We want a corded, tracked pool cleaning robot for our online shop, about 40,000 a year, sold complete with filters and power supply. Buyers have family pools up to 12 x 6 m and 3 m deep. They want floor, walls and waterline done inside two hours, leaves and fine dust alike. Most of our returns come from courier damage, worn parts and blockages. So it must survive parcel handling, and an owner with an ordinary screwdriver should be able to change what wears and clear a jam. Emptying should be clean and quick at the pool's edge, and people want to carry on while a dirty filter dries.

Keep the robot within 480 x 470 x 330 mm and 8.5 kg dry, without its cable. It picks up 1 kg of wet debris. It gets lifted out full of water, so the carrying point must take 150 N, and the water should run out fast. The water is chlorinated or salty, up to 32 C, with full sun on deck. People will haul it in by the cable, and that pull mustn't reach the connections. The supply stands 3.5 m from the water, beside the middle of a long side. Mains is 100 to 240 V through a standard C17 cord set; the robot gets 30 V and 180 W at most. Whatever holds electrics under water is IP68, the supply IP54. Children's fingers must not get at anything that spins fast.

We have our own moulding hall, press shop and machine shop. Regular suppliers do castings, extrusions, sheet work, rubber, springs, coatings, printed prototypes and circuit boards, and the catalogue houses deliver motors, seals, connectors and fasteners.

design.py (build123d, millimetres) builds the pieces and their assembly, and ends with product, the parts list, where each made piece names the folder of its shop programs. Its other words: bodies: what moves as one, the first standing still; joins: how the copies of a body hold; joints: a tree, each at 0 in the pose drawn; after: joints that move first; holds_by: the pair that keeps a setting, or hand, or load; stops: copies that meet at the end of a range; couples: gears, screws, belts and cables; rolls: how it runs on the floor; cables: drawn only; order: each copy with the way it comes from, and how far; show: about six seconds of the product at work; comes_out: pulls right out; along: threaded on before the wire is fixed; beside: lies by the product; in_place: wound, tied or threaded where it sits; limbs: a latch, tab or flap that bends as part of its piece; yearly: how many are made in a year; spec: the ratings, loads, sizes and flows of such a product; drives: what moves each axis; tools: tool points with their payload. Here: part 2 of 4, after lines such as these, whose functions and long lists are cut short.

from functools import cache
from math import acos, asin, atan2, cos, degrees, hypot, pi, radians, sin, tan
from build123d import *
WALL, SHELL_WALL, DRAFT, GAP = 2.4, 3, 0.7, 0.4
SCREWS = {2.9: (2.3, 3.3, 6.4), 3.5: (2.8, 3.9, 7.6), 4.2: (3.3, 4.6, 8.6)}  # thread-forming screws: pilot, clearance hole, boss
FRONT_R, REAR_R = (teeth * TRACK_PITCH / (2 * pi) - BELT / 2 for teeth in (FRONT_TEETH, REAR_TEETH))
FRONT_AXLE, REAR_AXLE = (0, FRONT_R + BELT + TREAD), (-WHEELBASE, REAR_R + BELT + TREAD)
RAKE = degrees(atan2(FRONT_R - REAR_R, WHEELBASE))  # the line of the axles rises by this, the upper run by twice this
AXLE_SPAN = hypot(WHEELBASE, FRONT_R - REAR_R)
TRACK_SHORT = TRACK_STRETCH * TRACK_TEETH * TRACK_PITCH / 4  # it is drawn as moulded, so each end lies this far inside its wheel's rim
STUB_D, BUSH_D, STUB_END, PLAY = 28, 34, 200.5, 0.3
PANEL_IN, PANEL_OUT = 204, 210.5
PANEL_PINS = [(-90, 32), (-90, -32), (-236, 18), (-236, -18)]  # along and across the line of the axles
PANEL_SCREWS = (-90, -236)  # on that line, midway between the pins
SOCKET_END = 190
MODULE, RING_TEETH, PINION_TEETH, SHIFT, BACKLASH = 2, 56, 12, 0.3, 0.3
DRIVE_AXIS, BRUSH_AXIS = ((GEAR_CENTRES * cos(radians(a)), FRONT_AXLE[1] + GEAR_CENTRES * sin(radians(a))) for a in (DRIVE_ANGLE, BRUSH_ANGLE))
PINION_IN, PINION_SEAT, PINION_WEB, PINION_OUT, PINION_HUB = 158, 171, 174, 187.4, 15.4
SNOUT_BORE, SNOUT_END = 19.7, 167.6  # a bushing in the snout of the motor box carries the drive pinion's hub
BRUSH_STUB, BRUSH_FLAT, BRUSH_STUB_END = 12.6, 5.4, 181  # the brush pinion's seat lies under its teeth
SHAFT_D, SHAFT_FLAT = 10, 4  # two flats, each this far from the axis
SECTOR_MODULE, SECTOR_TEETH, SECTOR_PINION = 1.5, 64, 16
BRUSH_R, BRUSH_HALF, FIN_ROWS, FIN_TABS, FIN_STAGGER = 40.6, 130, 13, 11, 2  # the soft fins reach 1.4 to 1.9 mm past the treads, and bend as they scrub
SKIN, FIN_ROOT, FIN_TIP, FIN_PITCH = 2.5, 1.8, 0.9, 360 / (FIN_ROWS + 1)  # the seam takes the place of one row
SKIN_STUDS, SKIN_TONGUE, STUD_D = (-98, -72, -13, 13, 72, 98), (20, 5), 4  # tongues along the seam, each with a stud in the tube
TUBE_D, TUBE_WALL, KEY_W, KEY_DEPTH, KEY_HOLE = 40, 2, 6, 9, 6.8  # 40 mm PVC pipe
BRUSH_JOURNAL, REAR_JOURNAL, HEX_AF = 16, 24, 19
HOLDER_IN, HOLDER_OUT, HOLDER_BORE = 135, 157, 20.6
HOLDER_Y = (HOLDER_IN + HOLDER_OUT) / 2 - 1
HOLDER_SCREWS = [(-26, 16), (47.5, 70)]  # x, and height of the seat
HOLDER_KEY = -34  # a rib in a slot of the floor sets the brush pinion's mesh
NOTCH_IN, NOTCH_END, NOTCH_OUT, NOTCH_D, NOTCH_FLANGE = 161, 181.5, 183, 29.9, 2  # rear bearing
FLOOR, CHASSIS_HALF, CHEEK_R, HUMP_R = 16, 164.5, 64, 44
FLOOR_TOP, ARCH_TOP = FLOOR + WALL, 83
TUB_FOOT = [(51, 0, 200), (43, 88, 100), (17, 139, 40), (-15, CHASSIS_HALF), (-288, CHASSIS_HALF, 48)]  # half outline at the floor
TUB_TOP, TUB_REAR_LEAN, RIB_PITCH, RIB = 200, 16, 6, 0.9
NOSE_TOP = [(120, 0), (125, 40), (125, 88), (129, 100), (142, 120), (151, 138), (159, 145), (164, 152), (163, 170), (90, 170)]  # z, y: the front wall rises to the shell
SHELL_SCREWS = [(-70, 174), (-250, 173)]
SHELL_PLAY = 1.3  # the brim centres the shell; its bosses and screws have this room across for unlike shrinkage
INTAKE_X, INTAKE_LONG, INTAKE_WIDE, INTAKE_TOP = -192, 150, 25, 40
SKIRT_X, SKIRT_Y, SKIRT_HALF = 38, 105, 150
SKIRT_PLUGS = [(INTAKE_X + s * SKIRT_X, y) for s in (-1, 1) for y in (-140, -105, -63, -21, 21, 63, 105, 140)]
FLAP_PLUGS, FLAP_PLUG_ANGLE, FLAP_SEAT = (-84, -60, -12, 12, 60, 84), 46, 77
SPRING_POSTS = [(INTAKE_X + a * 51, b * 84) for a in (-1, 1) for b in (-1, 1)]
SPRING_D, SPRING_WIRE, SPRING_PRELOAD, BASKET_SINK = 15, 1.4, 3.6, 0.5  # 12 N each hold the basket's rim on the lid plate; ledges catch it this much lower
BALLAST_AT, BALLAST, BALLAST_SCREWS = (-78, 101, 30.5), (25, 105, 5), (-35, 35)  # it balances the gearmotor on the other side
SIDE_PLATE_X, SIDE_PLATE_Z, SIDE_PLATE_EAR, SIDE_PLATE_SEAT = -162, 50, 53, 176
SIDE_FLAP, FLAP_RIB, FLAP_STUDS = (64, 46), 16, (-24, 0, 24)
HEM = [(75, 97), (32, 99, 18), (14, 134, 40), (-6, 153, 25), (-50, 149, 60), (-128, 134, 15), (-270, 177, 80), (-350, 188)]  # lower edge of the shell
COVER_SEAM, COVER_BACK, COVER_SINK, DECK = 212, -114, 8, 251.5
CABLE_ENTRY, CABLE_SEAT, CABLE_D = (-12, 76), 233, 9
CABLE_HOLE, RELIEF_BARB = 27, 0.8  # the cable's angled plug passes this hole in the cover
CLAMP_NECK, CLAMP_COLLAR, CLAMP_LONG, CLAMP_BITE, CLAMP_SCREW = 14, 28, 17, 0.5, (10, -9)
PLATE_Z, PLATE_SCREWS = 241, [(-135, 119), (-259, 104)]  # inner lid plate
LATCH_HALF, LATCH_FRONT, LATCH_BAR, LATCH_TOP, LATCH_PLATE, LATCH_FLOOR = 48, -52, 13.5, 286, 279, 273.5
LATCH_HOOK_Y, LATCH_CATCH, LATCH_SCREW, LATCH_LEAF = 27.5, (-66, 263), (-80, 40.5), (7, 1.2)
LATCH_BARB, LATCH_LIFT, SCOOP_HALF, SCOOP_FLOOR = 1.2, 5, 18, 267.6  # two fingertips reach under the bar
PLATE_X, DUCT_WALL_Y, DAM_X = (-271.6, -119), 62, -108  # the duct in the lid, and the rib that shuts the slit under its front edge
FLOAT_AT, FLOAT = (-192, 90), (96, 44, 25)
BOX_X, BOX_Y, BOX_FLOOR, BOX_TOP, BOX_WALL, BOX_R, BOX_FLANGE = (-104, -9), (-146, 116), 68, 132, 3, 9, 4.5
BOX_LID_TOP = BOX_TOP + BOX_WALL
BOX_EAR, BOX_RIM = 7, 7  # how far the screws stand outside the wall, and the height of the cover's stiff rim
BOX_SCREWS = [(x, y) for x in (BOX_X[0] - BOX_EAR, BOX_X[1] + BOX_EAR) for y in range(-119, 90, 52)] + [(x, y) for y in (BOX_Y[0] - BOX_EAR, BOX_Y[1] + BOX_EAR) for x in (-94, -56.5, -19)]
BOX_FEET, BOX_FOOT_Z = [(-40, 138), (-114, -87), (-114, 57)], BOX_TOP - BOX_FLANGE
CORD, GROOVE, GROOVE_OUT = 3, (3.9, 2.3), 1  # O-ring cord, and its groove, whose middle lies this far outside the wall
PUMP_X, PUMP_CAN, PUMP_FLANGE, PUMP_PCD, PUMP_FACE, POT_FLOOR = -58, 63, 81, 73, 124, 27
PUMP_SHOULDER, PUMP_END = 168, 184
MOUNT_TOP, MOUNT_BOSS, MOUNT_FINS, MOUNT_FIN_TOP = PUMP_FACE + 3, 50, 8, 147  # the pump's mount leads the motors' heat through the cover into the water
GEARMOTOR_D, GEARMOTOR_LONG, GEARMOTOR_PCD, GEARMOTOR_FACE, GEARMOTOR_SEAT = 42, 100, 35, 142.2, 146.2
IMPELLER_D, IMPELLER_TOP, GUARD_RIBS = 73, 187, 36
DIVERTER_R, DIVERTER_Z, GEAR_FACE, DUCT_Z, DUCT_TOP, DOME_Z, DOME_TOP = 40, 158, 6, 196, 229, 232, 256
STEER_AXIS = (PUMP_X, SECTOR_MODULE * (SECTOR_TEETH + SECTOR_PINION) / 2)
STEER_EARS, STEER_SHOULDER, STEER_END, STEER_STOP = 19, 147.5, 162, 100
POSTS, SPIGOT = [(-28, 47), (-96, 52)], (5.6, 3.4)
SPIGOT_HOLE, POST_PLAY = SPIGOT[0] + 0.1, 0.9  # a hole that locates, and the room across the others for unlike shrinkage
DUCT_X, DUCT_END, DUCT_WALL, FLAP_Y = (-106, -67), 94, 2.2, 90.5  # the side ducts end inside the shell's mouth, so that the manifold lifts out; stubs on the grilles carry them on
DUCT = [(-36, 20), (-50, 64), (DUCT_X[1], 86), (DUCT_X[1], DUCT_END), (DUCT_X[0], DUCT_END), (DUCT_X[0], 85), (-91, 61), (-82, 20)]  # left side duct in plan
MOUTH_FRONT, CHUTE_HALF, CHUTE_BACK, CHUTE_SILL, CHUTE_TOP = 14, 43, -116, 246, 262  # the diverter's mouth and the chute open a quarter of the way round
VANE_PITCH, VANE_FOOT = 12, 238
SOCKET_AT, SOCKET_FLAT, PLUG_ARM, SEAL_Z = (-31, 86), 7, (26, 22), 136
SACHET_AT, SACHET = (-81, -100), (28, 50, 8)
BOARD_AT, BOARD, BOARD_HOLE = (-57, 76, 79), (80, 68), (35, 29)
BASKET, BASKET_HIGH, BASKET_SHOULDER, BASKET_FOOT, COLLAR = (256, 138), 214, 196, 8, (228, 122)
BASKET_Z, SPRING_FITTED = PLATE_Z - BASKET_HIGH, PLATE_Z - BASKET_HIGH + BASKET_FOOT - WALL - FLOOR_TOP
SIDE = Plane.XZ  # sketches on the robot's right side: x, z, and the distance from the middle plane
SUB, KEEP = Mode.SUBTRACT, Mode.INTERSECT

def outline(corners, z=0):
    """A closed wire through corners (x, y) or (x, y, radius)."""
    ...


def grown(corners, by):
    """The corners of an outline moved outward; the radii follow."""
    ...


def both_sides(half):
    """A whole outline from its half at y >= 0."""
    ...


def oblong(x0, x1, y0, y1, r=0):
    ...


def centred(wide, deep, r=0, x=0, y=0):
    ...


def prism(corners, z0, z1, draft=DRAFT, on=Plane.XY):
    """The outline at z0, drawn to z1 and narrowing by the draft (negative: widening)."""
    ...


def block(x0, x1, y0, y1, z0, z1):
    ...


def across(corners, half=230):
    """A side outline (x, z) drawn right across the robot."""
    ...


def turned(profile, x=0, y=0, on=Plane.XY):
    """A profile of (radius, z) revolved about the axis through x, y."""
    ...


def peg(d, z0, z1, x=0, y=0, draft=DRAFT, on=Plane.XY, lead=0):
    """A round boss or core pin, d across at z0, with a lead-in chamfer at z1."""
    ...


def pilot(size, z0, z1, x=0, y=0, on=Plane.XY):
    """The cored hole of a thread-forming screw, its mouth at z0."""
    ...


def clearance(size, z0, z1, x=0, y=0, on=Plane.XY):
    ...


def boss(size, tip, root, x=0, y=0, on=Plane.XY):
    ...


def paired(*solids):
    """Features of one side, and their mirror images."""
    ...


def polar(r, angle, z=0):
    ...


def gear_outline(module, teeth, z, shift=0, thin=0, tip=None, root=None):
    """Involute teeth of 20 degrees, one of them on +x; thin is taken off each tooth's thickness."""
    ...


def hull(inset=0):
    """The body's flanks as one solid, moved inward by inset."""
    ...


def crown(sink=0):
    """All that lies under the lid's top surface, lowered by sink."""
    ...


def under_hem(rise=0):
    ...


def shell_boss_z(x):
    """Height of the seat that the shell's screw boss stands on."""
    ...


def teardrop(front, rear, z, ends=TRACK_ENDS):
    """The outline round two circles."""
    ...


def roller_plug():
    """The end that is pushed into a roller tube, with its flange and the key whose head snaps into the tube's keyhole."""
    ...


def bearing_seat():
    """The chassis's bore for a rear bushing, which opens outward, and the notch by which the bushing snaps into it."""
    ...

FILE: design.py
def make_rear_bushing():
    """Its flange lies between the adapter's shoulder and the inside of the chassis, and so keeps the adapter in its tube."""
    r, face, end = REAR_JOURNAL / 2 + PLAY / 2, NOTCH_IN - NOTCH_FLANGE, NOTCH_END
    with BuildPart() as bushing:
        with PolarLocations(0, 11, -105, 231):  # its ribs are 0.1 tight in the chassis's wall
            add(prism(oblong(r + 1, r + 4, -1.1, 1.1), NOTCH_IN, end, 0.55) & peg(NOTCH_D + 0.15, NOTCH_IN, end, draft=0.55))
        add(prism(centred(2.2, NOTCH_D - 1.9, 0, -9), NOTCH_IN, end, 0.55))  # a key that fills the notch
        add(turned([(0, face), (r + 5, face), (r + 5, NOTCH_IN), (r + 1.85, NOTCH_IN), (r + 1.6, end), (0, end)]))
        add(turned([(0, face), (r + 0.5, face), (r + 0.12, face + 0.4), (r - 0.1, end), (0, end)]), mode=SUB)
    return bushing.part


def d_shaft(d, flat, z0, z1, draft=0, flats=1):
    """A round with a flat on +x; a second one lies opposite."""
    return peg(d, z0, z1, draft=draft) & prism(oblong(-flat if flats == 2 else -d, flat, -d, d), z0, z1, draft)


def brush_adapter(driven):
    r, end = BRUSH_JOURNAL / 2, PINION_SEAT - 0.1 if driven else HOLDER_OUT + 0.8
    with BuildPart() as adapter:
        add(roller_plug())
        add(peg(2 * r + 0.24, BRUSH_HALF + 1, end, draft=0.52, lead=0.5))
        add(peg(2 * r - 5, BRUSH_HALF - 1, end - 3), mode=SUB)
        if driven:
            add(d_shaft(BRUSH_STUB, BRUSH_FLAT, end, BRUSH_STUB_END, 0.5, 2))
            add(pilot(4.2, BRUSH_STUB_END, end - 1.5), mode=SUB)
    return adapter.part


def make_brush_drive_adapter():
    return brush_adapter(True)


def make_brush_idle_adapter():
    return brush_adapter(False)


def make_brush_bushing():
    r, out = BRUSH_JOURNAL / 2 + PLAY / 2, HOLDER_BORE / 2 + 0.03
    with BuildPart() as bushing:
        add(turned([(r + 0.6, BRUSH_HALF + 3.2), (out + 2.5, BRUSH_HALF + 3.2), (out + 2.5, HOLDER_IN), (out, HOLDER_IN), (out - 0.22, HOLDER_OUT - 1.5), (out - 0.7, HOLDER_OUT - 1), (r - 0.12, HOLDER_OUT - 1), (r + 0.12, BRUSH_HALF + 3.7)]))
    return bushing.part


def holder_holes():
    return [clearance(4.2, z - 4, z + 0.5, x, -HOLDER_Y) for x, z in HOLDER_SCREWS]


def make_right_brush_holder():
    (bx, bz), ((x0, z0), (x1, z1)) = BRUSH_AXIS, HOLDER_SCREWS
    key = [(HOLDER_KEY + dx, z0 + dz) for dx, dz in ((1.5, 0), (1.5, 1.4), (0.9, 2.2), (-0.9, 2.2), (-1.5, 1.4), (-1.5, -3))]
    rear = [*key, (x0 + 17, z0 - 3, 6), (bx - 9, bz - 9), (bx - 10.5, bz - 6.2), (x0 + 16.2, z0, 3)]
    front = [(x1 + 6, z1), (x1 - 8.5, z1, 3), (bx + 8.5, bz + 7), (bx + 11.5, bz + 4), (x1 - 5.7, z1 - 3), (x1 + 6, z1 - 3)]
    with BuildPart() as holder:
        add(peg(HOLDER_BORE + 6, HOLDER_OUT, HOLDER_IN, bx, bz, on=SIDE))
        add([prism(strap, HOLDER_OUT, HOLDER_IN, 0.55, SIDE) for strap in (rear, front)])
        add(prism([(x0 + 15, z0 - 1), (bx - 6, bz - 7), (bx + 10, bz + 5), (x1 - 7, z1 - 1.5), (bx - 12, z1 - 1.5, 26), (x0 + 15, bz)], HOLDER_OUT, HOLDER_OUT - WALL, 0, SIDE))
        add([peg(HOLDER_BORE, HOLDER_IN, HOLDER_OUT, bx, bz, 0.6, SIDE), *holder_holes()], mode=SUB)
    return holder.part


def make_left_brush_holder():
    with BuildPart() as holder:
        add(make_right_brush_holder())
        mirror(about=Plane.XZ, mode=Mode.REPLACE)
    return holder.part


def make_roller_tube():
    with BuildPart() as tube:
        with BuildSketch():
            Circle(TUBE_D / 2)
            Circle(TUBE_D / 2 - TUBE_WALL, mode=SUB)
        extrude(amount=BRUSH_HALF, both=True)
        with BuildSketch(Plane.YZ):
            with Locations((0, -BRUSH_HALF), (0, BRUSH_HALF)):
                Rectangle(KEY_W, 2 * KEY_DEPTH)
            with GridLocations(0, 2 * (BRUSH_HALF - KEY_DEPTH), 1, 2):
                Circle(KEY_HOLE / 2)
            with Locations([(0, z) for z in SKIN_STUDS]):
                Circle(STUD_D / 2)
        extrude(amount=TUBE_D, mode=SUB)
    return tube.part


def skin_seam():
    """The line (across, along) where the mat's edges meet; its tongues belong to each edge in turn."""
    (wide, deep), line = SKIN_TONGUE, [(0, -BRUSH_HALF)]
    for k, z in enumerate(SKIN_STUDS):
        line += [(0, z - wide / 2), (deep * (-1) ** k, z - wide / 2 + 2), (deep * (-1) ** k, z + wide / 2 - 2), (0, z + wide / 2)]
    return [*line, (0, BRUSH_HALF)]


def skin_stud(z):
    r, seat = STUD_D / 2, TUBE_D / 2 - TUBE_WALL - 0.2
    return turned([(0, TUBE_D / 2 + 1), (r, TUBE_D / 2 + 1), (r, seat), (r + 0.6, seat), (r + 0.6, seat - 0.5), (r - 0.8, seat - 3), (0, seat - 3)], 0, z, Plane.YZ)


def make_brush_skin():
    pitch, middle, root = 2 * BRUSH_HALF / FIN_TABS, FIN_TABS // 2, TUBE_D / 2 + SKIN - 1
    fin = [(root, -FIN_ROOT / 2), (BRUSH_R, -FIN_TIP / 2), (BRUSH_R, FIN_TIP / 2), (root, FIN_ROOT / 2)]
    with BuildPart() as mat:  # it is wrapped round its tube and buttoned into it, so the owner changes it in place; moulded curved instead of flat
        with BuildSketch():
            Circle(TUBE_D / 2 + SKIN)
            Circle(TUBE_D / 2, mode=SUB)
        extrude(amount=BRUSH_HALF - 0.5, both=True)
        add(prism([*((y - 0.5, z) for y, z in skin_seam()), *((y + 0.5, z) for y, z in skin_seam()[::-1])], 0, TUBE_D, 0, Plane.YZ), mode=SUB)
        tabs = [prism(fin, k * pitch - BRUSH_HALF + 0.8, (k + 1) * pitch - BRUSH_HALF - 0.8, 0).rotate(Axis.Z, FIN_STAGGER * (abs(k - middle) - middle / 2)) for k in range(FIN_TABS)]
        with PolarLocations(0, FIN_ROWS, FIN_PITCH, FIN_ROWS * FIN_PITCH):
            add(tabs)
        add([skin_stud(z) for z in SKIN_STUDS])
    return mat.part


def pinion_teeth():
    """Their outer ends are pointed, so that the ring gear finds its mesh as it is pushed on."""
    section = lambda z, less, point=0: gear_outline(MODULE, PINION_TEETH, z, SHIFT, BACKLASH / 2 + 2 * less + point, tip=MODULE * (PINION_TEETH / 2 + 0.95 + SHIFT) - less - point,
                                                    root=MODULE * (PINION_TEETH / 2 - 1.25 + SHIFT) - less)
    return Solid.make_loft([section(PINION_SEAT, 0), section(PINION_OUT - 1.5, 0.15), section(PINION_OUT, 0.17, 1.5)], ruled=True)


def make_pinion():
    with BuildPart() as pinion:
        add(pinion_teeth())
        add(peg(PINION_HUB, PINION_SEAT, PINION_IN, draft=0.55, lead=0.5))
        add([d_shaft(SHAFT_D + 0.1, SHAFT_FLAT + 0.05, PINION_IN, PINION_SEAT, 0.5, 2), peg(15, PINION_OUT, PINION_WEB), clearance(4.2, PINION_SEAT - 1, PINION_WEB + 1)], mode=SUB)
    return pinion.part


def make_brush_pinion():
    with BuildPart() as pinion:
        add(pinion_teeth())
        add([d_shaft(BRUSH_STUB + 0.1, BRUSH_FLAT + 0.05, PINION_SEAT, BRUSH_STUB_END, 0.5, 2), peg(15, PINION_OUT, BRUSH_STUB_END + WALL), clearance(4.2, PINION_SEAT, PINION_OUT)], mode=SUB)
    return pinion.part


def make_pinion_bushing():
    bore, out, top, low = PINION_HUB / 2 + 0.12, SNOUT_BORE / 2 + 0.02, SNOUT_END + 1.3, PINION_IN + 0.6
    with BuildPart() as bushing:
        add(turned([(bore - 0.12, low), (out - 0.5, low), (out - 0.08, low + 0.8), (out, SNOUT_END), (out + 2.4, SNOUT_END), (out + 2.4, top), (bore + 0.4, top), (bore - 0.02, top - 0.4)]))
    return bushing.part


def panel_outline(less, z):
    """Its ends stand back from the track, whose pull draws the wheels together."""
    return teardrop(FRONT_R - 0.9 - less, REAR_R - 0.6 - less, z, ((-TRACK_SHORT, 0), (TRACK_SHORT - AXLE_SPAN, 0)))


def make_side_panel():
    dish = lambda less, z: teardrop(50 - less, 19 - less, z, ((-4, 0), (-AXLE_SPAN + 30, 0)))
    with BuildPart() as panel:
        add(Solid.make_loft([panel_outline(0, PANEL_IN), panel_outline(0.1, PANEL_IN + 3), panel_outline(6, PANEL_OUT)], ruled=True))
        add(Solid.make_loft([panel_outline(2.1, PANEL_IN), panel_outline(2.2, PANEL_IN + 1.7), panel_outline(6.6, PANEL_OUT - 2.4)], ruled=True), mode=SUB)
        add(Solid.make_loft([dish(0, PANEL_OUT), dish(4, PANEL_OUT - 0.7)], ruled=True), mode=SUB)
        for x, y in PANEL_PINS:
            add(peg(8.2, PANEL_OUT - 2, SOCKET_END - 8, x, y, lead=0.6))
            add(peg(11, PANEL_OUT - 2, SOCKET_END, x, y) & prism(centred(1.6, 14, 0, x, y), PANEL_OUT - 2, SOCKET_END))
            add(peg(5.2, SOCKET_END - 8, PANEL_OUT - 2.4, x, y), mode=SUB)
        (x0, y0), (x1, y1) = PANEL_PINS[::2]  # a rib runs from pin to pin on each side
        add(paired(prism([(x0 - 3, y0 + 0.4), (x0 - 3, y0 - 1), (x1 + 3, y1 - 0.4), (x1 + 3, y1 + 1)], PANEL_OUT - 2, PANEL_IN + 1, 2)))
        for x in PANEL_SCREWS:  # each screw's head sits in a cup that stands on a boss of the chassis
            add(peg(14, PANEL_OUT - 2, SOCKET_END, x))
            add([peg(9.2, SOCKET_END + WALL, PANEL_OUT + 1, x, 0, -1), clearance(4.2, SOCKET_END - 1, SOCKET_END + WALL + 1, x)], mode=SUB)
    return panel.part


# ---------------------------------------------------------------- chassis
@cache
def tub(low=0, high=0, floor=FLOOR):
    """The tub's form, moved inward by low at its floor and by high at its top. Side cores form its upright flanks."""
    top = [(x - 1.9, y, *r) for x, y, *r in TUB_FOOT[:2]] + [(x - 2.6, y, *r) for x, y, *r in TUB_FOOT[2:4]] + [(TUB_FOOT[4][0] - TUB_REAR_LEAN, *TUB_FOOT[4][1:])]
    foot = grown(both_sides(TUB_FOOT), -low)
    if low > 0:  # the inner face leans outward at the front too
        foot = [(x - 4.2 * (x > -40), y, r) for x, y, r in foot[:4]] + foot[4:6] + [(x - 4.2 * (x > -40), y, r) for x, y, r in foot[6:]]
        foot = [(x + 1.2 * (x > -40), y, r) for x, y, r in foot]
    return Solid.make_loft([outline(foot, floor), outline(grown(both_sides(top), -high), TUB_TOP)], ruled=True)


def hump(axis, grow=0):
    """The arch over a roller."""
    (x, z), r = axis, HUMP_R + grow
    return across([(x - r - 2, -20), (x - r, z + r, r - 1), (x + r, z + r, r - 1), (x + r + 2, -20)])


def between_cheeks(inner, ridge):
    """The room between the side walls; it is narrowest at the ridge, where the mould parts."""
    low, high = inner + 0.0096 * (ridge + 24), inner + 0.0096 * (176 - ridge)
    return prism([(low, -24), (inner, ridge), (high, 176), (-high, 176), (-inner, ridge), (-low, -24)], -400, 120, 0, Plane.YZ)


def under_brim(rise):
    """All that lies under the brim, which follows the shell's lower edge and climbs outward for draft."""
    half = Solid.extrude(SIDE * Face(outline(grown([*HEM, (HEM[-1][0], -40), (HEM[0][0], -40)], rise))), (0, -230, 2.8))
    return half + half.mirror(Plane.XZ)


def chassis_room(wall=WALL):
    return tub(3.5 * wall / WALL, 1.8 * wall / WALL, FLOOR + wall) - hump(BRUSH_AXIS, wall) - hump(REAR_AXLE, wall)


def cheek(y0, y1):
    """The plate that covers the open side of a front wheel; it is notched where the tub runs in to it."""
    notch = block(-17, -2.5, -170, 0, FRONT_AXLE[1], 140) - peg(STUB_D + 1, 0, 170, *FRONT_AXLE, 0, SIDE)
    return (peg(2 * CHEEK_R, y0, y1, *FRONT_AXLE, 0, SIDE) & block(-17, 70, -170, 0, FLOOR, 140)) - notch


def tongue(y0, y1):
    """The plate that carries a rear bearing."""
    x, z = REAR_AXLE
    return prism([(-245, FLOOR), (-245, z + 34), (x - 14, z + 22, 9), (x - 14, FLOOR, 9)], y0, y1, 0, SIDE)


def shelf(low=FLOOR):
    """The ledge that closes the gap over a track's lower run."""
    return prism([(-CHASSIS_HALF + 1, low), (-202, low), (-202, FLOOR + 2), (-CHASSIS_HALF + 1, FLOOR + 2.6)], -240, -80, 0, Plane.YZ) & prism(oblong(-239, -81, -201, -150, 8), -60, 30, 0)


def axle_line():
    """The right side's plane, with x along the line of the axles."""
    return Plane(SIDE.from_local_coords(FRONT_AXLE), x_dir=(cos(radians(RAKE)), 0, sin(radians(RAKE))), z_dir=SIDE.z_dir)


def flank_holes():
    """What the right side core pierces."""
    inner, line = CHASSIS_HALF - 5.5, axle_line()
    holes = [prism(centred(14, 26, 2, SIDE_PLATE_X + dx, SIDE_PLATE_Z - 5), inner, CHASSIS_HALF + 1, -DRAFT, SIDE) for dx in (-18, 0, 18)]
    return holes + [line * (Pos(-AXLE_SPAN, 0) * hole) for hole in bearing_seat()]


def drive_holes():
    """Ways through the right wall for the two pinions."""
    bx, bz = BRUSH_AXIS
    return [peg(26.4, CHASSIS_HALF - 5.5, CHASSIS_HALF + 1, *DRIVE_AXIS, -DRAFT, SIDE), prism(oblong(bx - 8.8, bx + 8.8, -20, bz + 8.8, 8.5), CHASSIS_HALF - 5.5, CHASSIS_HALF + 1, -DRAFT, SIDE)]


def flap_plug_x():
    return REAR_AXLE[0] + HUMP_R * cos(radians(FLAP_PLUG_ANGLE))


def shell_screw_holes():
    return [hole for x, y in SHELL_SCREWS for hole in paired(peg(SCREWS[4.2][2] + SHELL_PLAY, shell_boss_z(x), shell_boss_z(x) + 9, x, y, -DRAFT), peg(4.2 + SHELL_PLAY, shell_boss_z(x) - 3, shell_boss_z(x) + 1, x, y, 0))]


def holes_from_above():
    """Drain windows, plug holes and screw holes that the core forms."""
    x = REAR_AXLE[0] + HUMP_R
    holes = [prism(oblong(x - 8, x + 5, y - 10, y + 10), REAR_AXLE[1] + 5, 80, -DRAFT) for y in range(-84, 85, 24)]
    holes += [peg(4, 60, 85, flap_plug_x(), y, -DRAFT) for y in FLAP_PLUGS]
    holes += shell_screw_holes()
    holes += [pilot(4.2, BOX_FOOT_Z, BOX_FOOT_Z - 13, x, y) for x, y in BOX_FEET]
    return holes + [pilot(4.2, BALLAST_AT[2], FLOOR_TOP, BALLAST_AT[0], BALLAST_AT[1] + y) for y in BALLAST_SCREWS]


def holes_from_below():
    """The intake, the cores of posts and the holes of the brush holders."""
    holes = [prism(centred(INTAKE_WIDE + 0.6, INTAKE_LONG + 0.6, 2, INTAKE_X), FLOOR - 1, INTAKE_TOP + 1)]
    holes += [peg(9.2, FLOOR - 1, BOX_FOOT_Z - 15.5, x, y, 0.8) for x, y in BOX_FEET] + [peg(8.6, FLOOR - 1, FLOOR + 7, x, y) for x, y in SPRING_POSTS]
    key = prism(oblong(HOLDER_KEY - 1.55, HOLDER_KEY + 1.55, HOLDER_IN - 0.2, HOLDER_OUT + 0.2), FLOOR - 1, FLOOR_TOP + 0.5, 0)
    return holes + paired(key, *(pilot(4.2, z, z + 12, x, HOLDER_Y) for x, z in HOLDER_SCREWS))


def flutes():
    """The upright ribs of the dark walls, behind the shell's lower edge and over the front brush."""
    flank = [prism(centred(2.4, 60, 0, x, -145), 195, max(70, 127 + 0.21 * x), 0.3) for x in range(-284, -125, RIB_PITCH)]
    back = [prism(centred(40, 2.4, 0, -295, y), 195, 84, 0.3) for y in range(-141, -100, RIB_PITCH)]
    nose = [prism(centred(60, 2.4, 0, 35, y), 74, 125, 0.6) for y in range(-129, 0, RIB_PITCH)]
    crest = tub(-RIB, -RIB)
    rear, front = crest & under_brim(1), crest & under_hem(-1.5)
    return paired(*(rib & rear for rib in flank + back), *(rib & front for rib in nose))

def make_chassis():
    line = axle_line()
    with BuildPart() as chassis:
        nose = prism([(y, z) for z, y, *_ in both_sides(NOSE_TOP)], -17, 70, 0, Plane.YZ) & hull(SHELL_WALL + GAP)
        add(tub() & (under_brim(2.8) + nose))
        add((hull(SHELL_WALL + GAP) & under_brim(2.8) & block(-400, -17, -220, 220, 0, 300)) - under_brim(0.3))
        add(flutes())
        add(paired(hump(BRUSH_AXIS, WALL) & prism(oblong(-22, 54, HOLDER_IN - 2, CHASSIS_HALF - 1), 100, FLOOR, DRAFT)))
        under = between_cheeks(CHASSIS_HALF - 3.5, ARCH_TOP)
        add(paired(cheek(158, CHASSIS_HALF) - between_cheeks(CHASSIS_HALF - 3.95, 40), tongue(158, CHASSIS_HALF) - under))
        add([room & under for room in (hump(BRUSH_AXIS), hump(REAR_AXLE), block(54, 70, -170, 170, 0, ARCH_TOP))], mode=SUB)
        add(chassis_room(), mode=SUB)
        # outside of each flank: wheel stub, rear bearing, sockets of the side panel, bosses of the side plate, ledge
        stub = peg(STUB_D, CHASSIS_HALF - 1, STUB_END, *FRONT_AXLE, 0.6, SIDE, 0.5) - peg(22.8, STUB_END, CHASSIS_HALF, *FRONT_AXLE, 0.55, SIDE)
        stub -= [prism(centred(*size, 0, *FRONT_AXLE), STUB_END - deep, STUB_END + 1, -DRAFT, SIDE) for size, deep in (((2.7, 40), 8.5), ((40, 2.7), 3.8))]
        flank = [stub, boss(4.2, STUB_END - 4, CHASSIS_HALF - 1, *FRONT_AXLE, SIDE), peg(NOTCH_D + 5.3, CHASSIS_HALF - 1, NOTCH_END, -AXLE_SPAN, 0, on=line), shelf()]
        flank += [peg(12.4, CHASSIS_HALF - 1, SOCKET_END, x, y, on=line) for x, y in PANEL_PINS]
        flank += [boss(4.2, SOCKET_END, CHASSIS_HALF - 1, x, 0, line) for x in PANEL_SCREWS]
        flank += [boss(3.5, SIDE_PLATE_SEAT, CHASSIS_HALF - 1, SIDE_PLATE_X + s * SIDE_PLATE_EAR, SIDE_PLATE_Z, SIDE) for s in (-1, 1)]
        flank += [prism(oblong(x - 6.5, x + 6.5, -y - 6.5, -CHASSIS_HALF + 1), shell_boss_z(x) - 3, shell_boss_z(x) + 6, 0) & under_brim(1.5) for x, y in SHELL_SCREWS]
        add(paired(*flank))
        holes = [pilot(4.2, STUB_END - 4, CHASSIS_HALF, *FRONT_AXLE, SIDE), *(peg(7.95, SOCKET_END, CHASSIS_HALF, x, y, on=line) for x, y in PANEL_PINS)]
        holes += [pilot(4.2, SOCKET_END, CHASSIS_HALF, x, 0, line) for x in PANEL_SCREWS]
        holes += [pilot(3.5, SIDE_PLATE_SEAT, CHASSIS_HALF, SIDE_PLATE_X + s * SIDE_PLATE_EAR, SIDE_PLATE_Z, SIDE) for s in (-1, 1)]
        holes += [block(x - 3, x + 3, -175, -167.5, FLOOR - 1, FLOOR + 3) for x in range(SIDE_PLATE_X - 35, SIDE_PLATE_X + 36, 10)]
        add([*paired(*holes, *flank_holes()), *drive_holes()], mode=SUB)
        # inside: intake, posts, basket guides, ribs over the drain windows
        inside = [prism(centred(INTAKE_WIDE + 5.2, INTAKE_LONG + 5.2, 4, INTAKE_X), FLOOR + 1, INTAKE_TOP)]
        inside += [peg(10.4, BOX_FOOT_Z, FLOOR + 1, x, y, -0.8) for x, y in BOX_FEET]
        grip = SPRING_D / 2 - SPRING_WIRE + 0.2  # the end coil of a spring opens to grip its post
        inside += [turned([(0, FLOOR + 1), (grip, FLOOR + 1), (grip, FLOOR_TOP + 2.5), (grip - 0.6, FLOOR + 8), (grip - 1.5, FLOOR + 9), (0, FLOOR + 9)], x, y) for x, y in SPRING_POSTS]
        inside += [boss(4.2, BALLAST_AT[2], FLOOR + 1, BALLAST_AT[0], BALLAST_AT[1] + y) for y in BALLAST_SCREWS]
        (x0, z0), (x1, z1) = HOLDER_SCREWS
        inside += paired(boss(4.2, z0 + 14.5, z0 + 1, x0, HOLDER_Y), boss(4.2, z1, z1 + 8.5, x1, HOLDER_Y), boss(4.2, z1 + 14.5, z1 + 8, x1, HOLDER_Y))
        end, side = BASKET[0] / 2 + 0.5, BASKET[1] / 2 + 0.5
        guide = prism([(end - 12, 0), (end - 12, BASKET_Z - BASKET_SINK), (end - 0.3, BASKET_Z - BASKET_SINK), (end, 52), (end + 4, 62), (end + 12, 62), (end + 14, 0)], -300, 0, 0, Plane.YZ)
        inside += paired(*(prism(centred(2, 40, 0, INTAKE_X + dx, end), FLOOR + 1, 63, 0.55) & guide for dx in (-50, 50)))
        inside += paired(prism(oblong(INTAKE_X + side, INTAKE_X + side + 9, 109, 111), FLOOR + 1, 50, 0.55))
        arch_rib = (hump(REAR_AXLE, 9) - hump(REAR_AXLE, 1)) & tub(1, 1)
        inside += [prism(oblong(-300, INTAKE_X - side, y - 1.35, y + 1.35), FLOOR + 1, 100, 0.55) & arch_rib for y in (-96, -72, -48, -24, 24, 48, 72, 96)]
        inside += [peg(7.6, FLAP_SEAT, 60, flap_plug_x(), y, -DRAFT) - hump(REAR_AXLE, 1) for y in FLAP_PLUGS]
        add(inside)
        add([*holes_from_above(), *holes_from_below(), *(peg(4.1, FLOOR - 1, FLOOR_TOP + 0.5, x, y, 0) for x, y in SKIRT_PLUGS)], mode=SUB)
    return chassis.part


def make_side_plate():
    seat = SIDE_PLATE_SEAT
    with BuildPart() as plate:
        add(prism([(-45, -26), (45, -26), (45, 26, 4), (-45, 26, 4)], seat, seat + 2.2, 0))
        add(prism(centred(2 * SIDE_PLATE_EAR + 11, 11, 5), seat, seat + 2.2, 0))
        add(prism([(-45, -26), (-42.8, -26), (-42.8, 23.8, 2), (42.8, 23.8, 2), (42.8, -26), (45, -26), (45, 26, 4), (-45, 26, 4)], seat, CHASSIS_HALF))
        add(prism(centred(66, 2.4, 0, 0, FLAP_RIB), seat, CHASSIS_HALF + 1.25))  # squeezes the flap's upper edge
        add([peg(2, CHASSIS_HALF + 2, CHASSIS_HALF + 0.1, x, FLAP_RIB, 0) for x in FLAP_STUDS])
        add([clearance(3.5, seat - 1, seat + 3, s * SIDE_PLATE_EAR) for s in (-1, 1)], mode=SUB)
    return plate.part


def make_side_flap():
    with BuildPart() as flap:
        with BuildSketch():
            with Locations((0, FLAP_RIB + 4 - SIDE_FLAP[1] / 2)):
                RectangleRounded(*SIDE_FLAP, 2)
            with Locations([(x, FLAP_RIB) for x in FLAP_STUDS]):
                Circle(1, mode=SUB)
        extrude(amount=1.5)
    return flap.part


def rubber_plug(root, seat, x, y, tail):
    """A stem with a barb, and the tail by which pliers pull it through its hole."""
    return turned([(0, root), (2, root), (2, seat), (2.8, seat), (2.8, seat + 0.8), (1.3, seat + 3.5), (0.9, seat + 3.5 + tail), (0, seat + 3.5 + tail)], x, y)


def make_intake_skirt():
    base, low = FLOOR - 2, 6
    with BuildPart() as skirt:
        for side in (-1, 1):
            x, y = INTAKE_X + side * SKIRT_X, side * SKIRT_Y
            add([block(x - 4.5, x + 4.5, -SKIRT_HALF, SKIRT_HALF, base, FLOOR), block(INTAKE_X - SKIRT_X, INTAKE_X + SKIRT_X, y - 4.5, y + 4.5, base, FLOOR)])
            add([prism(centred(1.8, 28.5, 0, x, at), base, low, 1.5) for at in range(15 - SKIRT_HALF, SKIRT_HALF, 30)])
            add([prism(centred(34, 1.8, 0, INTAKE_X + dx, y), base, low, 1.5) for dx in (-18, 18)])
        add([rubber_plug(FLOOR, FLOOR_TOP, x, y, 9) for x, y in SKIRT_PLUGS])
    return skirt.part


def make_drain_flap():
    x, z = REAR_AXLE
    top = z + HUMP_R * sin(radians(FLAP_PLUG_ANGLE))
    with BuildPart() as flap:
        add((hump(REAR_AXLE) - hump(REAR_AXLE, -1.6)) & block(flap_plug_x() - 7, x + 60, -102, 102, z + 1, 100))
        for y in FLAP_PLUGS:
            add(rubber_plug(top - 6, FLAP_SEAT, flap_plug_x(), y, 13) - hump(REAR_AXLE, -0.8))
    return flap.part


def make_ballast():
    with BuildPart() as bar:
        Box(*BALLAST, align=(Align.CENTER, Align.CENTER, Align.MIN))
        with Locations([(0, y, BALLAST[2]) for y in BALLAST_SCREWS]):
            Hole(SCREWS[4.2][1] / 2)
    return bar.part


def make_basket_spring():
    with BuildPart() as spring:
        with BuildSketch():
            Circle(SPRING_D / 2)
            Circle(SPRING_D / 2 - SPRING_WIRE, mode=SUB)
        extrude(amount=SPRING_FITTED)
    return spring.part


# ---------------------------------------------------------------- motor unit and water ways
def box_plan(grow=0):
    return grown(oblong(*BOX_X, *BOX_Y, BOX_R), grow)


def box_ears(spots, wide, z0, z1):
    """Lugs from the box's rim out to each spot."""
    ears = []
    for x, y in spots:
        rx, ry = min(max(x, BOX_X[0] - 2), BOX_X[1] + 2), min(max(y, BOX_Y[0] - 2), BOX_Y[1] + 2)
        ears.append(prism(oblong(min(x, rx) - wide / 2, max(x, rx) + wide / 2, min(y, ry) - wide / 2, max(y, ry) + wide / 2, wide / 2 - 0.5), z0, z1) - prism(box_plan(-1), 100, 150, 0))
    return ears


def box_webs():
    """A web ties each screw boss to the wall."""
    spans = [(sorted((x, min(max(x, BOX_X[0] + 1), BOX_X[1] - 1))), sorted((y, min(max(y, BOX_Y[0] + 1), BOX_Y[1] - 1)))) for x, y in BOX_SCREWS]
    return [prism(grown(oblong(x0, x1 + 0.1, y0, y1 + 0.1), 1), BOX_TOP - 1, BOX_TOP - 12) for (x0, x1), (y0, y1) in spans]


def box_room(wall=BOX_WALL):
    return prism(box_plan(-wall), BOX_TOP, BOX_FLOOR + wall) + peg(PUMP_CAN + 10 - 2 * wall, BOX_FLOOR + wall + 1, POT_FLOOR + wall, PUMP_X, 0)


def gearmotor_screws():
    return [tuple(polar(GEARMOTOR_PCD / 2, 45 + 90 * k))[:2] for k in range(4)]


def snout_holes():
    x, z = DRIVE_AXIS
    seat = GEARMOTOR_SEAT
    bore = turned([(0, GEARMOTOR_FACE - 1), (6, GEARMOTOR_FACE - 1), (6, seat), (9.38, seat), (9.38, seat + 7), (SNOUT_BORE / 2 - 0.13, seat + 8), (SNOUT_BORE / 2, SNOUT_END), (SNOUT_BORE / 2, SNOUT_END + 1), (0, SNOUT_END + 1)], x, z, SIDE)
    screw = [(0, GEARMOTOR_FACE - 1), (2.15, GEARMOTOR_FACE - 1), (2.15, seat - 0.8), (3.2, seat - 0.8), (3.2, seat + 1), (0, seat + 1)]  # with the seat of its O-ring
    return [bore, *(turned(screw, x + dx, z + dz, SIDE) for dx, dz in gearmotor_screws())]


def board_holes():
    return [(BOARD_AT[0] + a * BOARD_HOLE[0], BOARD_AT[1] + b * BOARD_HOLE[1]) for a in (-1, 1) for b in (-1, 1)]


def make_motor_box():
    x, z = DRIVE_AXIS
    with BuildPart() as box:
        add(prism(box_plan(), BOX_TOP, BOX_FLOOR))
        add(peg(PUMP_CAN + 10, BOX_FLOOR + 1, POT_FLOOR, PUMP_X, 0, lead=2))
        add([prism(box_plan(4.8), BOX_TOP, BOX_FOOT_Z), *box_ears(BOX_SCREWS, 7.6, BOX_TOP, BOX_TOP - 3), *box_ears(BOX_FEET[1:], 11, BOX_FOOT_Z + 3.4, BOX_FOOT_Z)])
        (fx, fy), wall = BOX_FEET[0], BOX_Y[1] - 1.5  # the long foot has a gusset on each side of its post
        add(prism(oblong(fx - 8.6, fx + 8.6, wall, fy + 5.5, 1.5), BOX_FOOT_Z + 3.4, BOX_FOOT_Z))
        gusset = prism([(wall, BOX_FOOT_Z + 1), (fy + 3, BOX_FOOT_Z + 1), (fy + 3, BOX_FOOT_Z - 1), (wall, BOX_FOOT_Z - 16)], fx - 10, fx + 10, 0, Plane.YZ)
        add([prism(centred(2.2, 60, 0, fx + dx, fy), BOX_FOOT_Z + 1, BOX_FOOT_Z - 17) & gusset for dx in (-7.2, 7.2)])
        add([*(boss(3.5, BOX_TOP - 12.6, BOX_TOP - 1, *at) for at in BOX_SCREWS), *box_webs()])
        add([peg(45, GEARMOTOR_FACE + 1.5, GEARMOTOR_SEAT, x, z, 0, SIDE), peg(26.2, GEARMOTOR_SEAT - 1, SNOUT_END, x, z, 0.6, SIDE, 0.6)])
        add(prism(oblong(x - 22.6, x + 22.6, -GEARMOTOR_SEAT - 0.02, -GEARMOTOR_FACE - 1.5), z + 19, BOX_FOOT_Z + 1, -0.55))
        add(box_room(), mode=SUB)
        add([block(x + dx - 3.5, x + dx + 3.5, -GEARMOTOR_FACE - 1.5, -GEARMOTOR_FACE, BOX_FLOOR + 1, z + 17) for dx, _ in gearmotor_screws()[:2]])  # seats of the gearmotor
        pocket = centred(SACHET[0] - 0.8, SACHET[1] - 0.8, 1, *SACHET_AT)  # the desiccant is wedged into this
        add(prism(grown(pocket, 2), BOX_FLOOR + 1, BOX_FLOOR + BOX_WALL + 7) - prism(pocket, BOX_FLOOR, BOX_FLOOR + BOX_WALL + 8, -DRAFT))
        add([boss(2.9, BOARD_AT[2], BOX_FLOOR + 1, *at) for at in board_holes()])
        add(prism(box_plan(GROOVE_OUT + GROOVE[0] / 2), BOX_TOP - GROOVE[1], BOX_TOP, 0) - prism(box_plan(GROOVE_OUT - GROOVE[0] / 2), BOX_TOP - 3, BOX_TOP + 1, 0), mode=SUB)
        add([*(pilot(3.5, BOX_TOP, BOX_TOP - 11.3, *at) for at in BOX_SCREWS), *(clearance(4.2, BOX_FOOT_Z - 1, BOX_TOP, *at) for at in BOX_FEET)], mode=SUB)
        add([*snout_holes(), *(pilot(2.9, BOARD_AT[2], BOX_FLOOR + 2.2, *at) for at in board_holes())], mode=SUB)
    return box.part


def pump_screws():
    return [(PUMP_X + p.X, p.Y) for p in (polar(PUMP_PCD / 2, 45 + 90 * k) for k in range(4))]


def steer_screws():
    return [(STEER_AXIS[0] + s * STEER_EARS, STEER_AXIS[1]) for s in (-1, 1)]


def duct_posts():
    return [(x, s * y) for x, y in POSTS for s in (-1, 1)]


def box_cover_cores():
    """Holes from the dry side: the blind ones, and the way of the pump's mount with the gland of its O-ring."""
    r, (wide, deep) = MOUNT_BOSS / 2, GROOVE
    gland = turned([(0, MOUNT_TOP - 1), (r + deep + 0.9, MOUNT_TOP - 1), (r + deep, MOUNT_TOP + 0.5), (r + deep - 0.1, MOUNT_TOP + wide), (r + 0.2, MOUNT_TOP + wide), (r + 0.1, BOX_LID_TOP), (0, BOX_LID_TOP)], PUMP_X)
    return [*(pilot(4.2, MOUNT_TOP, MOUNT_TOP + 12.5, *at) for at in pump_screws()), *(pilot(2.9, PUMP_FACE, PUMP_FACE + 9, *at) for at in steer_screws()),
            *(peg(5.4, BOX_TOP - 1, DUCT_Z - 15, *at, 0.55) for at in duct_posts()), gland]


def make_box_cover():
    top, seal = BOX_LID_TOP, SEAL_Z + 5
    with BuildPart() as cover:
        add(prism(box_plan(4.8), BOX_TOP, top + BOX_RIM) - prism(box_plan(2.2), top, top + BOX_RIM + 1, -DRAFT))
        add([peg(SCREWS[3.5][2] + 0.2, BOX_TOP, top + BOX_RIM, *at) for at in BOX_SCREWS])
        add(prism(box_plan(-BOX_WALL - 0.3), BOX_TOP, BOX_TOP - 3, 3) - prism(box_plan(-BOX_WALL - 2.1), BOX_TOP, BOX_TOP - 4, -1))
        add(peg(22, top - 1, seal + 0.6, *STEER_AXIS))  # seat of the diverter shaft's seal
        add(turned([(0, BOX_TOP - 1), (3.3, BOX_TOP - 1), (3.5, SEAL_Z), (7.88, SEAL_Z), (7.88, seal), (8.5, seal + 0.6), (0, seal + 0.6)], *STEER_AXIS), mode=SUB)
        add(peg(MOUNT_BOSS + 9, MOUNT_TOP, BOX_TOP + 1, PUMP_X, 0, -DRAFT))
        add([b for at in pump_screws() for b in (boss(4.2, MOUNT_TOP, BOX_TOP + 1, *at), boss(4.2, MOUNT_TOP + 15, BOX_TOP + 1, *at))])
        add([boss(2.9, PUMP_FACE, BOX_TOP + 1, *at) for at in steer_screws()])
        add([post for at in duct_posts() for post in (peg(8, DUCT_Z, top - 1, *at, -0.55), peg(SPIGOT[0], DUCT_Z, DUCT_Z + SPIGOT[1], *at, lead=0.4))])
        guard = [prism(centred(7, 2.6, 1, DIVERTER_R + 2), top - 1, DIVERTER_Z - (0.8 if k % (GUARD_RIBS // 3) else 0)).rotate(Axis.Z, 360 * k / GUARD_RIBS) for k in range(GUARD_RIBS)]
        add([Pos(PUMP_X, 0) * rib for rib in guard])  # they guard the impeller's inlet; the diverter turns on three of them
        add([prism(centred(BOX_X[1] - BOX_X[0] + 7, 2, 0, sum(BOX_X) / 2, y), top - 1, top + 6) for y in (-119, -93, -67, 106)])
        add([*box_cover_cores(), *(pilot(3.5, DUCT_Z + SPIGOT[1], DUCT_Z - 12, *at) for at in duct_posts()), *(peg(SCREWS[3.5][1], BOX_TOP - 1, top + BOX_RIM + 1, *at, -0.55) for at in BOX_SCREWS)], mode=SUB)
        add(Pos(*SOCKET_AT) * d_shaft(16.2, SOCKET_FLAT + 0.1, BOX_TOP - 1, top + 1), mode=SUB)
    return cover.part


def mount_bore():
    """Seats of the motor's pilot and of the shaft seal, and the lip over the seal."""
    return [(11.3, PUMP_FACE), (11, PUMP_FACE + 0.3), (11, MOUNT_TOP + 0.2), (9.7, MOUNT_TOP + 0.2), (9.4, MOUNT_TOP + 1), (9.4, MOUNT_TOP + 8), (6, MOUNT_TOP + 8), (6, MOUNT_TOP + 10.5)]


def mount_casting(bore):
    """The pump's mount round a bore of (radius, z): a flange on the motor's face, and a finned cup that stands in the impeller's intake."""
    r, rim, hub = MOUNT_BOSS / 2, BOX_LID_TOP + 1, bore[-1][1]
    profile = [*bore[::-1], (PUMP_FLANGE / 2, bore[0][1]), (PUMP_FLANGE / 2 - 0.15, MOUNT_TOP), (r, MOUNT_TOP, 0.8), (r - 0.25, rim, 0.8), (r - 2.7, rim, 0.8), (r - 3.2, MOUNT_TOP, 1), (13.2, MOUNT_TOP, 1), (12.6, hub, 1)]
    with BuildPart() as mount:
        with BuildSketch(Plane.XZ):
            add(Face(outline(profile)))
        revolve()
        with PolarLocations(0, MOUNT_FINS):
            add(prism(oblong(11.2, r - 0.8, -1.6, 1.6, 1.5), MOUNT_TOP - 1, MOUNT_FIN_TOP, 2.2))
        add([peg(SCREWS[4.2][1], PUMP_FACE - 2, MOUNT_TOP, x - PUMP_X, y, -3) for x, y in pump_screws()], mode=SUB)
    return mount.part


def make_pump_mount():
    return mount_casting(mount_bore())


def make_box_ring():
    path = outline(box_plan(GROOVE_OUT), BOX_TOP - GROOVE[1] / 2)
    with BuildPart() as ring:
        with BuildSketch(Plane(path @ 0, z_dir=path % 0)):
            Circle(CORD / 2)
        sweep(path=path)
    return ring.part


def blade_z(t):
    return PUMP_SHOULDER + 2.5 + t * (IMPELLER_TOP - PUMP_SHOULDER - 5)


BLADE_SPAN, BLADE_TIPS = -92, (0.8, 0.95, 1, 0.99, 0.86)


def under_blade():
    """All that lies under the middle surface of the first blade."""
    steps = [k / (len(BLADE_TIPS) - 1) for k in range(len(BLADE_TIPS))]
    return Solid.make_loft([Wire.make_polygon([polar(r, BLADE_SPAN * t, z) for r, z in ((5, 100), (45, 100), (45, blade_z(t)), (5, blade_z(t)))]) for t in steps])


def make_impeller():
    ribs = []
    for k, tip in enumerate(BLADE_TIPS):
        t = k / (len(BLADE_TIPS) - 1)
        ribs.append(Wire.make_polygon([polar(r, BLADE_SPAN * t, blade_z(t) + dz) for r, dz in ((5.5, -1.5), (tip * IMPELLER_D / 2 - 0.1, -0.7), (tip * IMPELLER_D / 2 - 0.1, 0.7), (5.5, 1.5))]))
    with BuildPart() as impeller:
        add(peg(12.6, PUMP_SHOULDER, IMPELLER_TOP))
        with PolarLocations(0, 3):
            add(Solid.make_loft(ribs))
            add(peg(12.8, PUMP_SHOULDER, IMPELLER_TOP, draft=-DRAFT) & under_blade())  # under a blade the hub's draft is reversed
        add([d_shaft(6.34, 2.68, PUMP_SHOULDER, PUMP_END, 0.55), peg(3.3, PUMP_END - 1, IMPELLER_TOP + 1, draft=0)], mode=SUB)
    return impeller.part


def dome(grow=0, low=DIVERTER_Z):
    """The diverter's outer form, about its own axis."""
    r = DIVERTER_R + grow
    return turned([(0, low), (r + 0.5 - (low - DIVERTER_Z) * 0.0105, low), (r - 0.28, DOME_Z + 0.4 * grow), (15 + 0.4 * grow, DOME_TOP + grow), (0, DOME_TOP + grow)])


def diverter_mouth():
    return prism(both_sides([(-MOUTH_FRONT, MOUTH_FRONT, 3), (-60, 60)]), DUCT_Z + 3, 270, -0.55)


def make_diverter():
    with BuildPart() as diverter:
        extrude(Face(gear_outline(SECTOR_MODULE, SECTOR_TEETH, DIVERTER_Z, thin=0.25)), GEAR_FACE, dir=(0, 0, 1))
        add(peg(SECTOR_MODULE * SECTOR_TEETH - 8, DIVERTER_Z + GEAR_FACE, DIVERTER_Z + 2.2), mode=SUB)
        add([dome(), peg(6, DOME_TOP - 1, DOME_TOP + 8, lead=0.6)])
        add(prism(oblong(DIVERTER_R - 1, DIVERTER_R + 5, -1.8, 1.8), DIVERTER_Z + 1, DUCT_Z - 9))  # meets a finger of the duct floor, where the controller finds its zero
        add([dome(-2.2), diverter_mouth(), peg(2.4, DOME_TOP - 3, DOME_TOP + 6)], mode=SUB)
    return diverter.part


def make_diverter_pinion():
    top = DIVERTER_Z + GEAR_FACE + 0.5
    with BuildPart() as pinion:
        extrude(Face(gear_outline(SECTOR_MODULE, SECTOR_PINION, DIVERTER_Z - 0.5, thin=0.25, tip=SECTOR_MODULE * (SECTOR_PINION / 2 + 0.95))), GEAR_FACE + 1, dir=(0, 0, 1))
        add(peg(16.4, top, DIVERTER_Z + 2), mode=SUB)
        add([peg(11.4, DIVERTER_Z, top), peg(11.4, DIVERTER_Z, STEER_SHOULDER)])
        add([d_shaft(6.34, 2.68, STEER_SHOULDER, STEER_END, 0.55), peg(3.3, STEER_END - 1, top + 1, draft=0)], mode=SUB)
    return pinion.part


def duct_ears(z0, z1):
    """Lugs from the pump's chamber out to the four posts."""
    ears = []
    for x, y in duct_posts():
        reach = hypot(x - PUMP_X, y)
        ears.append(Pos(PUMP_X, 0) * prism(oblong(DIVERTER_R + 2, reach + 5.5, -5.5, 5.5, 5), z0, z1).rotate(Axis.Z, degrees(atan2(y, x - PUMP_X))))
    return ears


def post_holes(d, close, z0, z1):
    """Holes for the four spigots or screws, d across. A close one beside the diverter's pinion sets the place, a slot that points at it sets the angle, and the other two only clear."""
    front, datum, far, rear = duct_posts()
    with BuildPart() as holes:
        with BuildSketch(Plane.XY.offset(z0)):
            with Locations(datum):
                Circle(close / 2)
            with Locations(far):
                SlotOverall(d + POST_PLAY, close, rotation=degrees(atan2(datum[1] - far[1], datum[0] - far[0])))
            with Locations(front, rear):
                Circle((d + POST_PLAY) / 2)
        extrude(amount=z1 - z0)
    return holes.part.solids()


def make_duct_floor():
    top = DUCT_Z + WALL
    with BuildPart() as floor:
        add([peg(2 * DIVERTER_R + 12, DUCT_Z, top, PUMP_X, 0, 0), *paired(prism(DUCT, DUCT_Z, top, 0)), prism(chute_plan(DUCT_WALL), DUCT_Z, top, 0), *duct_ears(DUCT_Z, top)])
        add(peg(2 * DIVERTER_R + 5.4, DUCT_Z, DUCT_Z - 8, PUMP_X))
        add(paired(Pos(PUMP_X, 0) * prism(centred(4.6, 5, 0, DIVERTER_R + 3.4), DUCT_Z, DUCT_Z - 15).rotate(Axis.Z, STEER_STOP)))  # end stops of the diverter
        add([turned([(0, DUCT_Z - 8), (DIVERTER_R + 1.1, DUCT_Z - 8), (DIVERTER_R + 0.45, DUCT_Z - 7.3), (DIVERTER_R + 0.33, top), (0, top)], PUMP_X), *post_holes(SPIGOT[0], SPIGOT_HOLE, DUCT_Z - 1, top + 1)], mode=SUB)
    return floor.part


def chute_plan(grow=0, back=CHUTE_BACK):
    """The way from the chamber up into the lid."""
    return grown(both_sides([(PUMP_X - MOUTH_FRONT, MOUTH_FRONT), (PUMP_X - CHUTE_HALF, CHUTE_HALF), (back, CHUTE_HALF)]), grow)


def chute(grow=0):
    return prism(chute_plan(grow), DUCT_Z + WALL, CHUTE_TOP, 0.55)


def chute_outlet():
    """The chute's back is open above its sill."""
    return prism(oblong(CHUTE_BACK - 9, CHUTE_BACK + 0.9, 0.4 - CHUTE_HALF, CHUTE_HALF - 0.4), CHUTE_SILL, CHUTE_TOP + 1, -0.55)


def manifold_room(wall=0):
    inner = [(x, y + 5 * (y > DUCT_END - DUCT_WALL - 1)) for x, y, _ in grown(DUCT, wall - DUCT_WALL)]
    return (Pos(PUMP_X, 0) * dome(0.7 + wall, DUCT_Z + 1)).fuse(*paired(prism(inner, DUCT_Z + 1, DUCT_TOP + wall)))


def flap_place(side=1):
    """The top of a side duct's flap, which swings out into the grille's stub."""
    return Pos(sum(DUCT_X) / 2, side * FLAP_Y, DUCT_TOP)


def make_manifold():
    low, spigot = DUCT_Z + WALL, DUCT_Z + SPIGOT[1]
    with BuildPart() as manifold:
        add([Pos(PUMP_X, 0) * dome(2.9, low), *paired(prism(DUCT, low, DUCT_TOP + DUCT_WALL)), *duct_ears(low, spigot + WALL), peg(10.8, DOME_TOP + 1, DOME_TOP + 8.5, PUMP_X), chute(DUCT_WALL)])
        add(chute(), mode=SUB)
        for k in range(3):  # vanes take the swirl out of the jet, and keep fingers from the impeller
            add(paired(prism(oblong(CHUTE_BACK - 2, PUMP_X, (k + 0.5) * VANE_PITCH - 0.8, (k + 0.5) * VANE_PITCH + 0.8), CHUTE_TOP, VANE_FOOT, 0.55) & chute(1)))
        add([manifold_room(), chute_outlet(), peg(6.3, DOME_TOP - 1, DOME_TOP + 9, PUMP_X, 0, 0.55)], mode=SUB)
        add(paired(flap_place() * block(-12, 12, -0.8, 0.8, -1, 3)), mode=SUB)
        add([*post_holes(3.5, SCREWS[3.5][1], low, spigot + 3), *post_holes(SPIGOT[0], SPIGOT_HOLE, low, spigot + 0.2)], mode=SUB)
    return manifold.part


def make_outlet_flap():
    high = DUCT_TOP - DUCT_Z - WALL - 0.7
    with BuildPart() as flap:  # hangs by the ears of its neck
        with BuildSketch():
            Polygon(*((x, y) for y, x in both_sides([(-high, 16.5), (0, 16.5), (0, 11.9), (2.2, 11.9), (2.2, 13.5), (4, 13.5), (8, 10)])), align=None)
        extrude(amount=1.5)
    return flap.part


def make_strain_relief():
    r, neck, barb = CABLE_D / 2, CABLE_HOLE / 2, CABLE_HOLE / 2 + RELIEF_BARB
    with BuildPart() as relief:
        add(turned([(r, -9), (neck - 1, -9), (barb, -4), (barb, -WALL), (neck, -WALL), (neck, 0), (16.5, 0), (16.5, 2.5), (14.5, 4.5), (8, 6), (r + 1.5, 8), (r, 8)]))
        add(turned([(r + 2.5, -9), (neck - 3, -9), (neck - 3.3, 1), (r + 2.8, 1)]), mode=SUB)  # cored out from below
    return relief.part


def make_cable_clamp():
    """One of two like halves; y runs along the cable, from the face that bears under the shell's fork."""
    r, neck, top, (sx, sy) = CABLE_D / 2 + 0.1, SHELL_WALL + 0.8, SHELL_WALL + 2.8, CLAMP_SCREW
    ridges = [(r - dr, y + dy) for y in (-13, -8.5, -4) for dr, dy in ((0, -1), (CLAMP_BITE + 0.1, -0.3), (CLAMP_BITE + 0.1, 0.3), (0, 1))]
    along = Plane.ZX
    with BuildPart() as half:
        add(turned([(0, -CLAMP_LONG), (r + WALL, 0.2 - CLAMP_LONG), (r + WALL, -2.9), (CLAMP_COLLAR / 2, -2.7), (CLAMP_COLLAR / 2, -0.1), (r + 1, 0), (r + 1, neck - 0.1), (CLAMP_COLLAR / 2, neck), (CLAMP_COLLAR / 2, top), (0, top + 0.2)], on=along))
        split(bisect_by=Plane.XY)
        add([prism(oblong(-CLAMP_NECK / 2, CLAMP_NECK / 2, -1, neck + 1), 0, CLAMP_NECK / 2), prism(oblong(-sx - 4, sx + 4, sy - 5, -1, 2), 0, 3), boss(2.9, 8, 2, sx, sy)])
        add(turned([(0, -CLAMP_LONG - 1), (r + 1.2, -CLAMP_LONG - 1), (r, 1 - CLAMP_LONG), *ridges, (r, top - 1), (r + 1.2, top + 1), (0, top + 1)], on=along), mode=SUB)  # its ridges bite into the jacket
        add([pilot(2.9, 0, 8.1, sx, sy), clearance(2.9, -1, 4, -sx, sy)], mode=SUB)
    return half.part


def make_board():
    with BuildPart() as board:
        with BuildSketch():
            RectangleRounded(*BOARD, 3)
            with GridLocations(2 * BOARD_HOLE[0], 2 * BOARD_HOLE[1], 2, 2):
                Circle(1.6, mode=SUB)
        extrude(amount=1.6)
    return board.part


# ---------------------------------------------------------------- inside of the lid
def plate_cups(grow=0):
    return [peg(8 + 2 * grow, PLATE_Z + 16 - WALL + grow, PLATE_Z - 1 + 2 * (grow > 0), x, s * y, -3) for x, y in PLATE_SCREWS for s in (-1, 1)]


def make_lid_plate():
    top, (x, y), (long, wide, _), (back, front) = PLATE_Z + WALL, FLOAT_AT, FLOAT, PLATE_X
    lip = centred(COLLAR[1] - 2 * WALL - 1.2, COLLAR[0] - 2 * WALL - 1.2, 3, INTAKE_X)
    with BuildPart() as plate:
        add(prism(oblong(back, front, -129, 129, 12), PLATE_Z, top, 0))
        walls = (oblong(back + 0.1, front - 0.1, DUCT_WALL_Y, DUCT_WALL_Y + 2.6), oblong(front - 2.7, front - 0.15, CHUTE_HALF - 0.4, DUCT_WALL_Y + 1.3))
        add(paired(*(prism(wall, top - 1, 300, 0.55) & crown(WALL + 0.7) for wall in walls)))  # sides and front of the duct
        add(prism(oblong(back + 0.15, back + 2.4, -DUCT_WALL_Y - 1.3, DUCT_WALL_Y + 1.3), top - 1, DECK - 0.5))  # its back meets the shell's deck
        add(prism(lip, PLATE_Z, PLATE_Z - 4, 8) - prism(grown(lip, -2), PLATE_Z, PLATE_Z - 5, -1))  # this lip enters the basket's collar
        for (edge, *_), inward in zip(lip, (1, -1)):  # and these ribs lead it in
            lead = across([(edge + inward * dx, PLATE_Z - dz) for dx, dz in ((1, -1), (0.7, 4), (6, 11), (8, 11), (13, -1))])
            add(paired(lead & prism(centred(40, 1.8, 0, edge, 70), PLATE_Z + 1, PLATE_Z - 12, 0.55)))
        add(paired(prism(centred(long + 2.8, wide + 2.8, 5.4, x, y), top - 1, top + 8) - prism(centred(long - 1, wide - 1, 3.5, x, y), top, top + 9, -DRAFT)))
        add(plate_cups(WALL))
        add([*plate_cups(), *paired(*(clearance(3.5, PLATE_Z + 10, PLATE_Z + 17, *at) for at in PLATE_SCREWS))], mode=SUB)
    return plate.part


def make_float():
    with BuildPart() as block_:
        with BuildSketch():
            RectangleRounded(*FLOAT[:2], 4)
        extrude(amount=FLOAT[2], taper=1.5)
        fillet(block_.faces().sort_by(Axis.Z)[-1].edges(), 3)
    return block_.part


def latch_hook_zone():
    """The width of a hook, which narrows toward its tip."""
    return prism(centred(20, 9, 0, LATCH_CATCH[0], LATCH_HOOK_Y), LATCH_TOP, LATCH_CATCH[1] - 6)

def make_latch():
    (cx, cz), (sx, sy), (long, thick), back, low = LATCH_CATCH, LATCH_SCREW, LATCH_LEAF, LATCH_FRONT - LATCH_BAR, LATCH_PLATE - 1.5
    bar, root = oblong(back, LATCH_FRONT, -LATCH_HALF, LATCH_HALF, 3), back - long
    tab = [(x, LATCH_PLATE + 1 + z) for x, z in ((back - 0.1, -thick / 2), (back, -2.5), (back + 1.9, -2.5), (back + 1.9, thick / 2), (root, thick / 2), (root - 1, 1), (sx - 5, 1), (sx - 5, -2), (root - 1.5, -2), (root, -thick / 2))]
    hook = [(back + 0.2, low + 1), (back, low), (back - 0.15, cz - 0.3), (cx - LATCH_BARB, cz - 0.3), (cx - LATCH_BARB, cz - 1), (back + 0.4, cz - 5), (back + 2.4, cz - 5), (back + 3.3, low), (back + 3.4, LATCH_TOP - 1),
            (back + 1, LATCH_TOP - 1)]
    with BuildPart() as latch:  # lifting the bar swings its hooks forward off their catches, and then lifts the lid
        add(prism(bar, low, LATCH_TOP, 3))
        fillet(latch.faces().sort_by(Axis.Z)[-1].edges(), 1.5)
        add(prism(grown(bar, -2), low, LATCH_TOP - 2, 3), mode=SUB)
        add(paired(prism(tab, sy - 7, sy + 7, 0, SIDE)))  # each tab is thinned to a leaf
        add(paired(across(hook) & latch_hook_zone()))
        add(paired(clearance(2.9, LATCH_PLATE - 2, LATCH_PLATE + 3, sx, sy)), mode=SUB)
    return latch.part
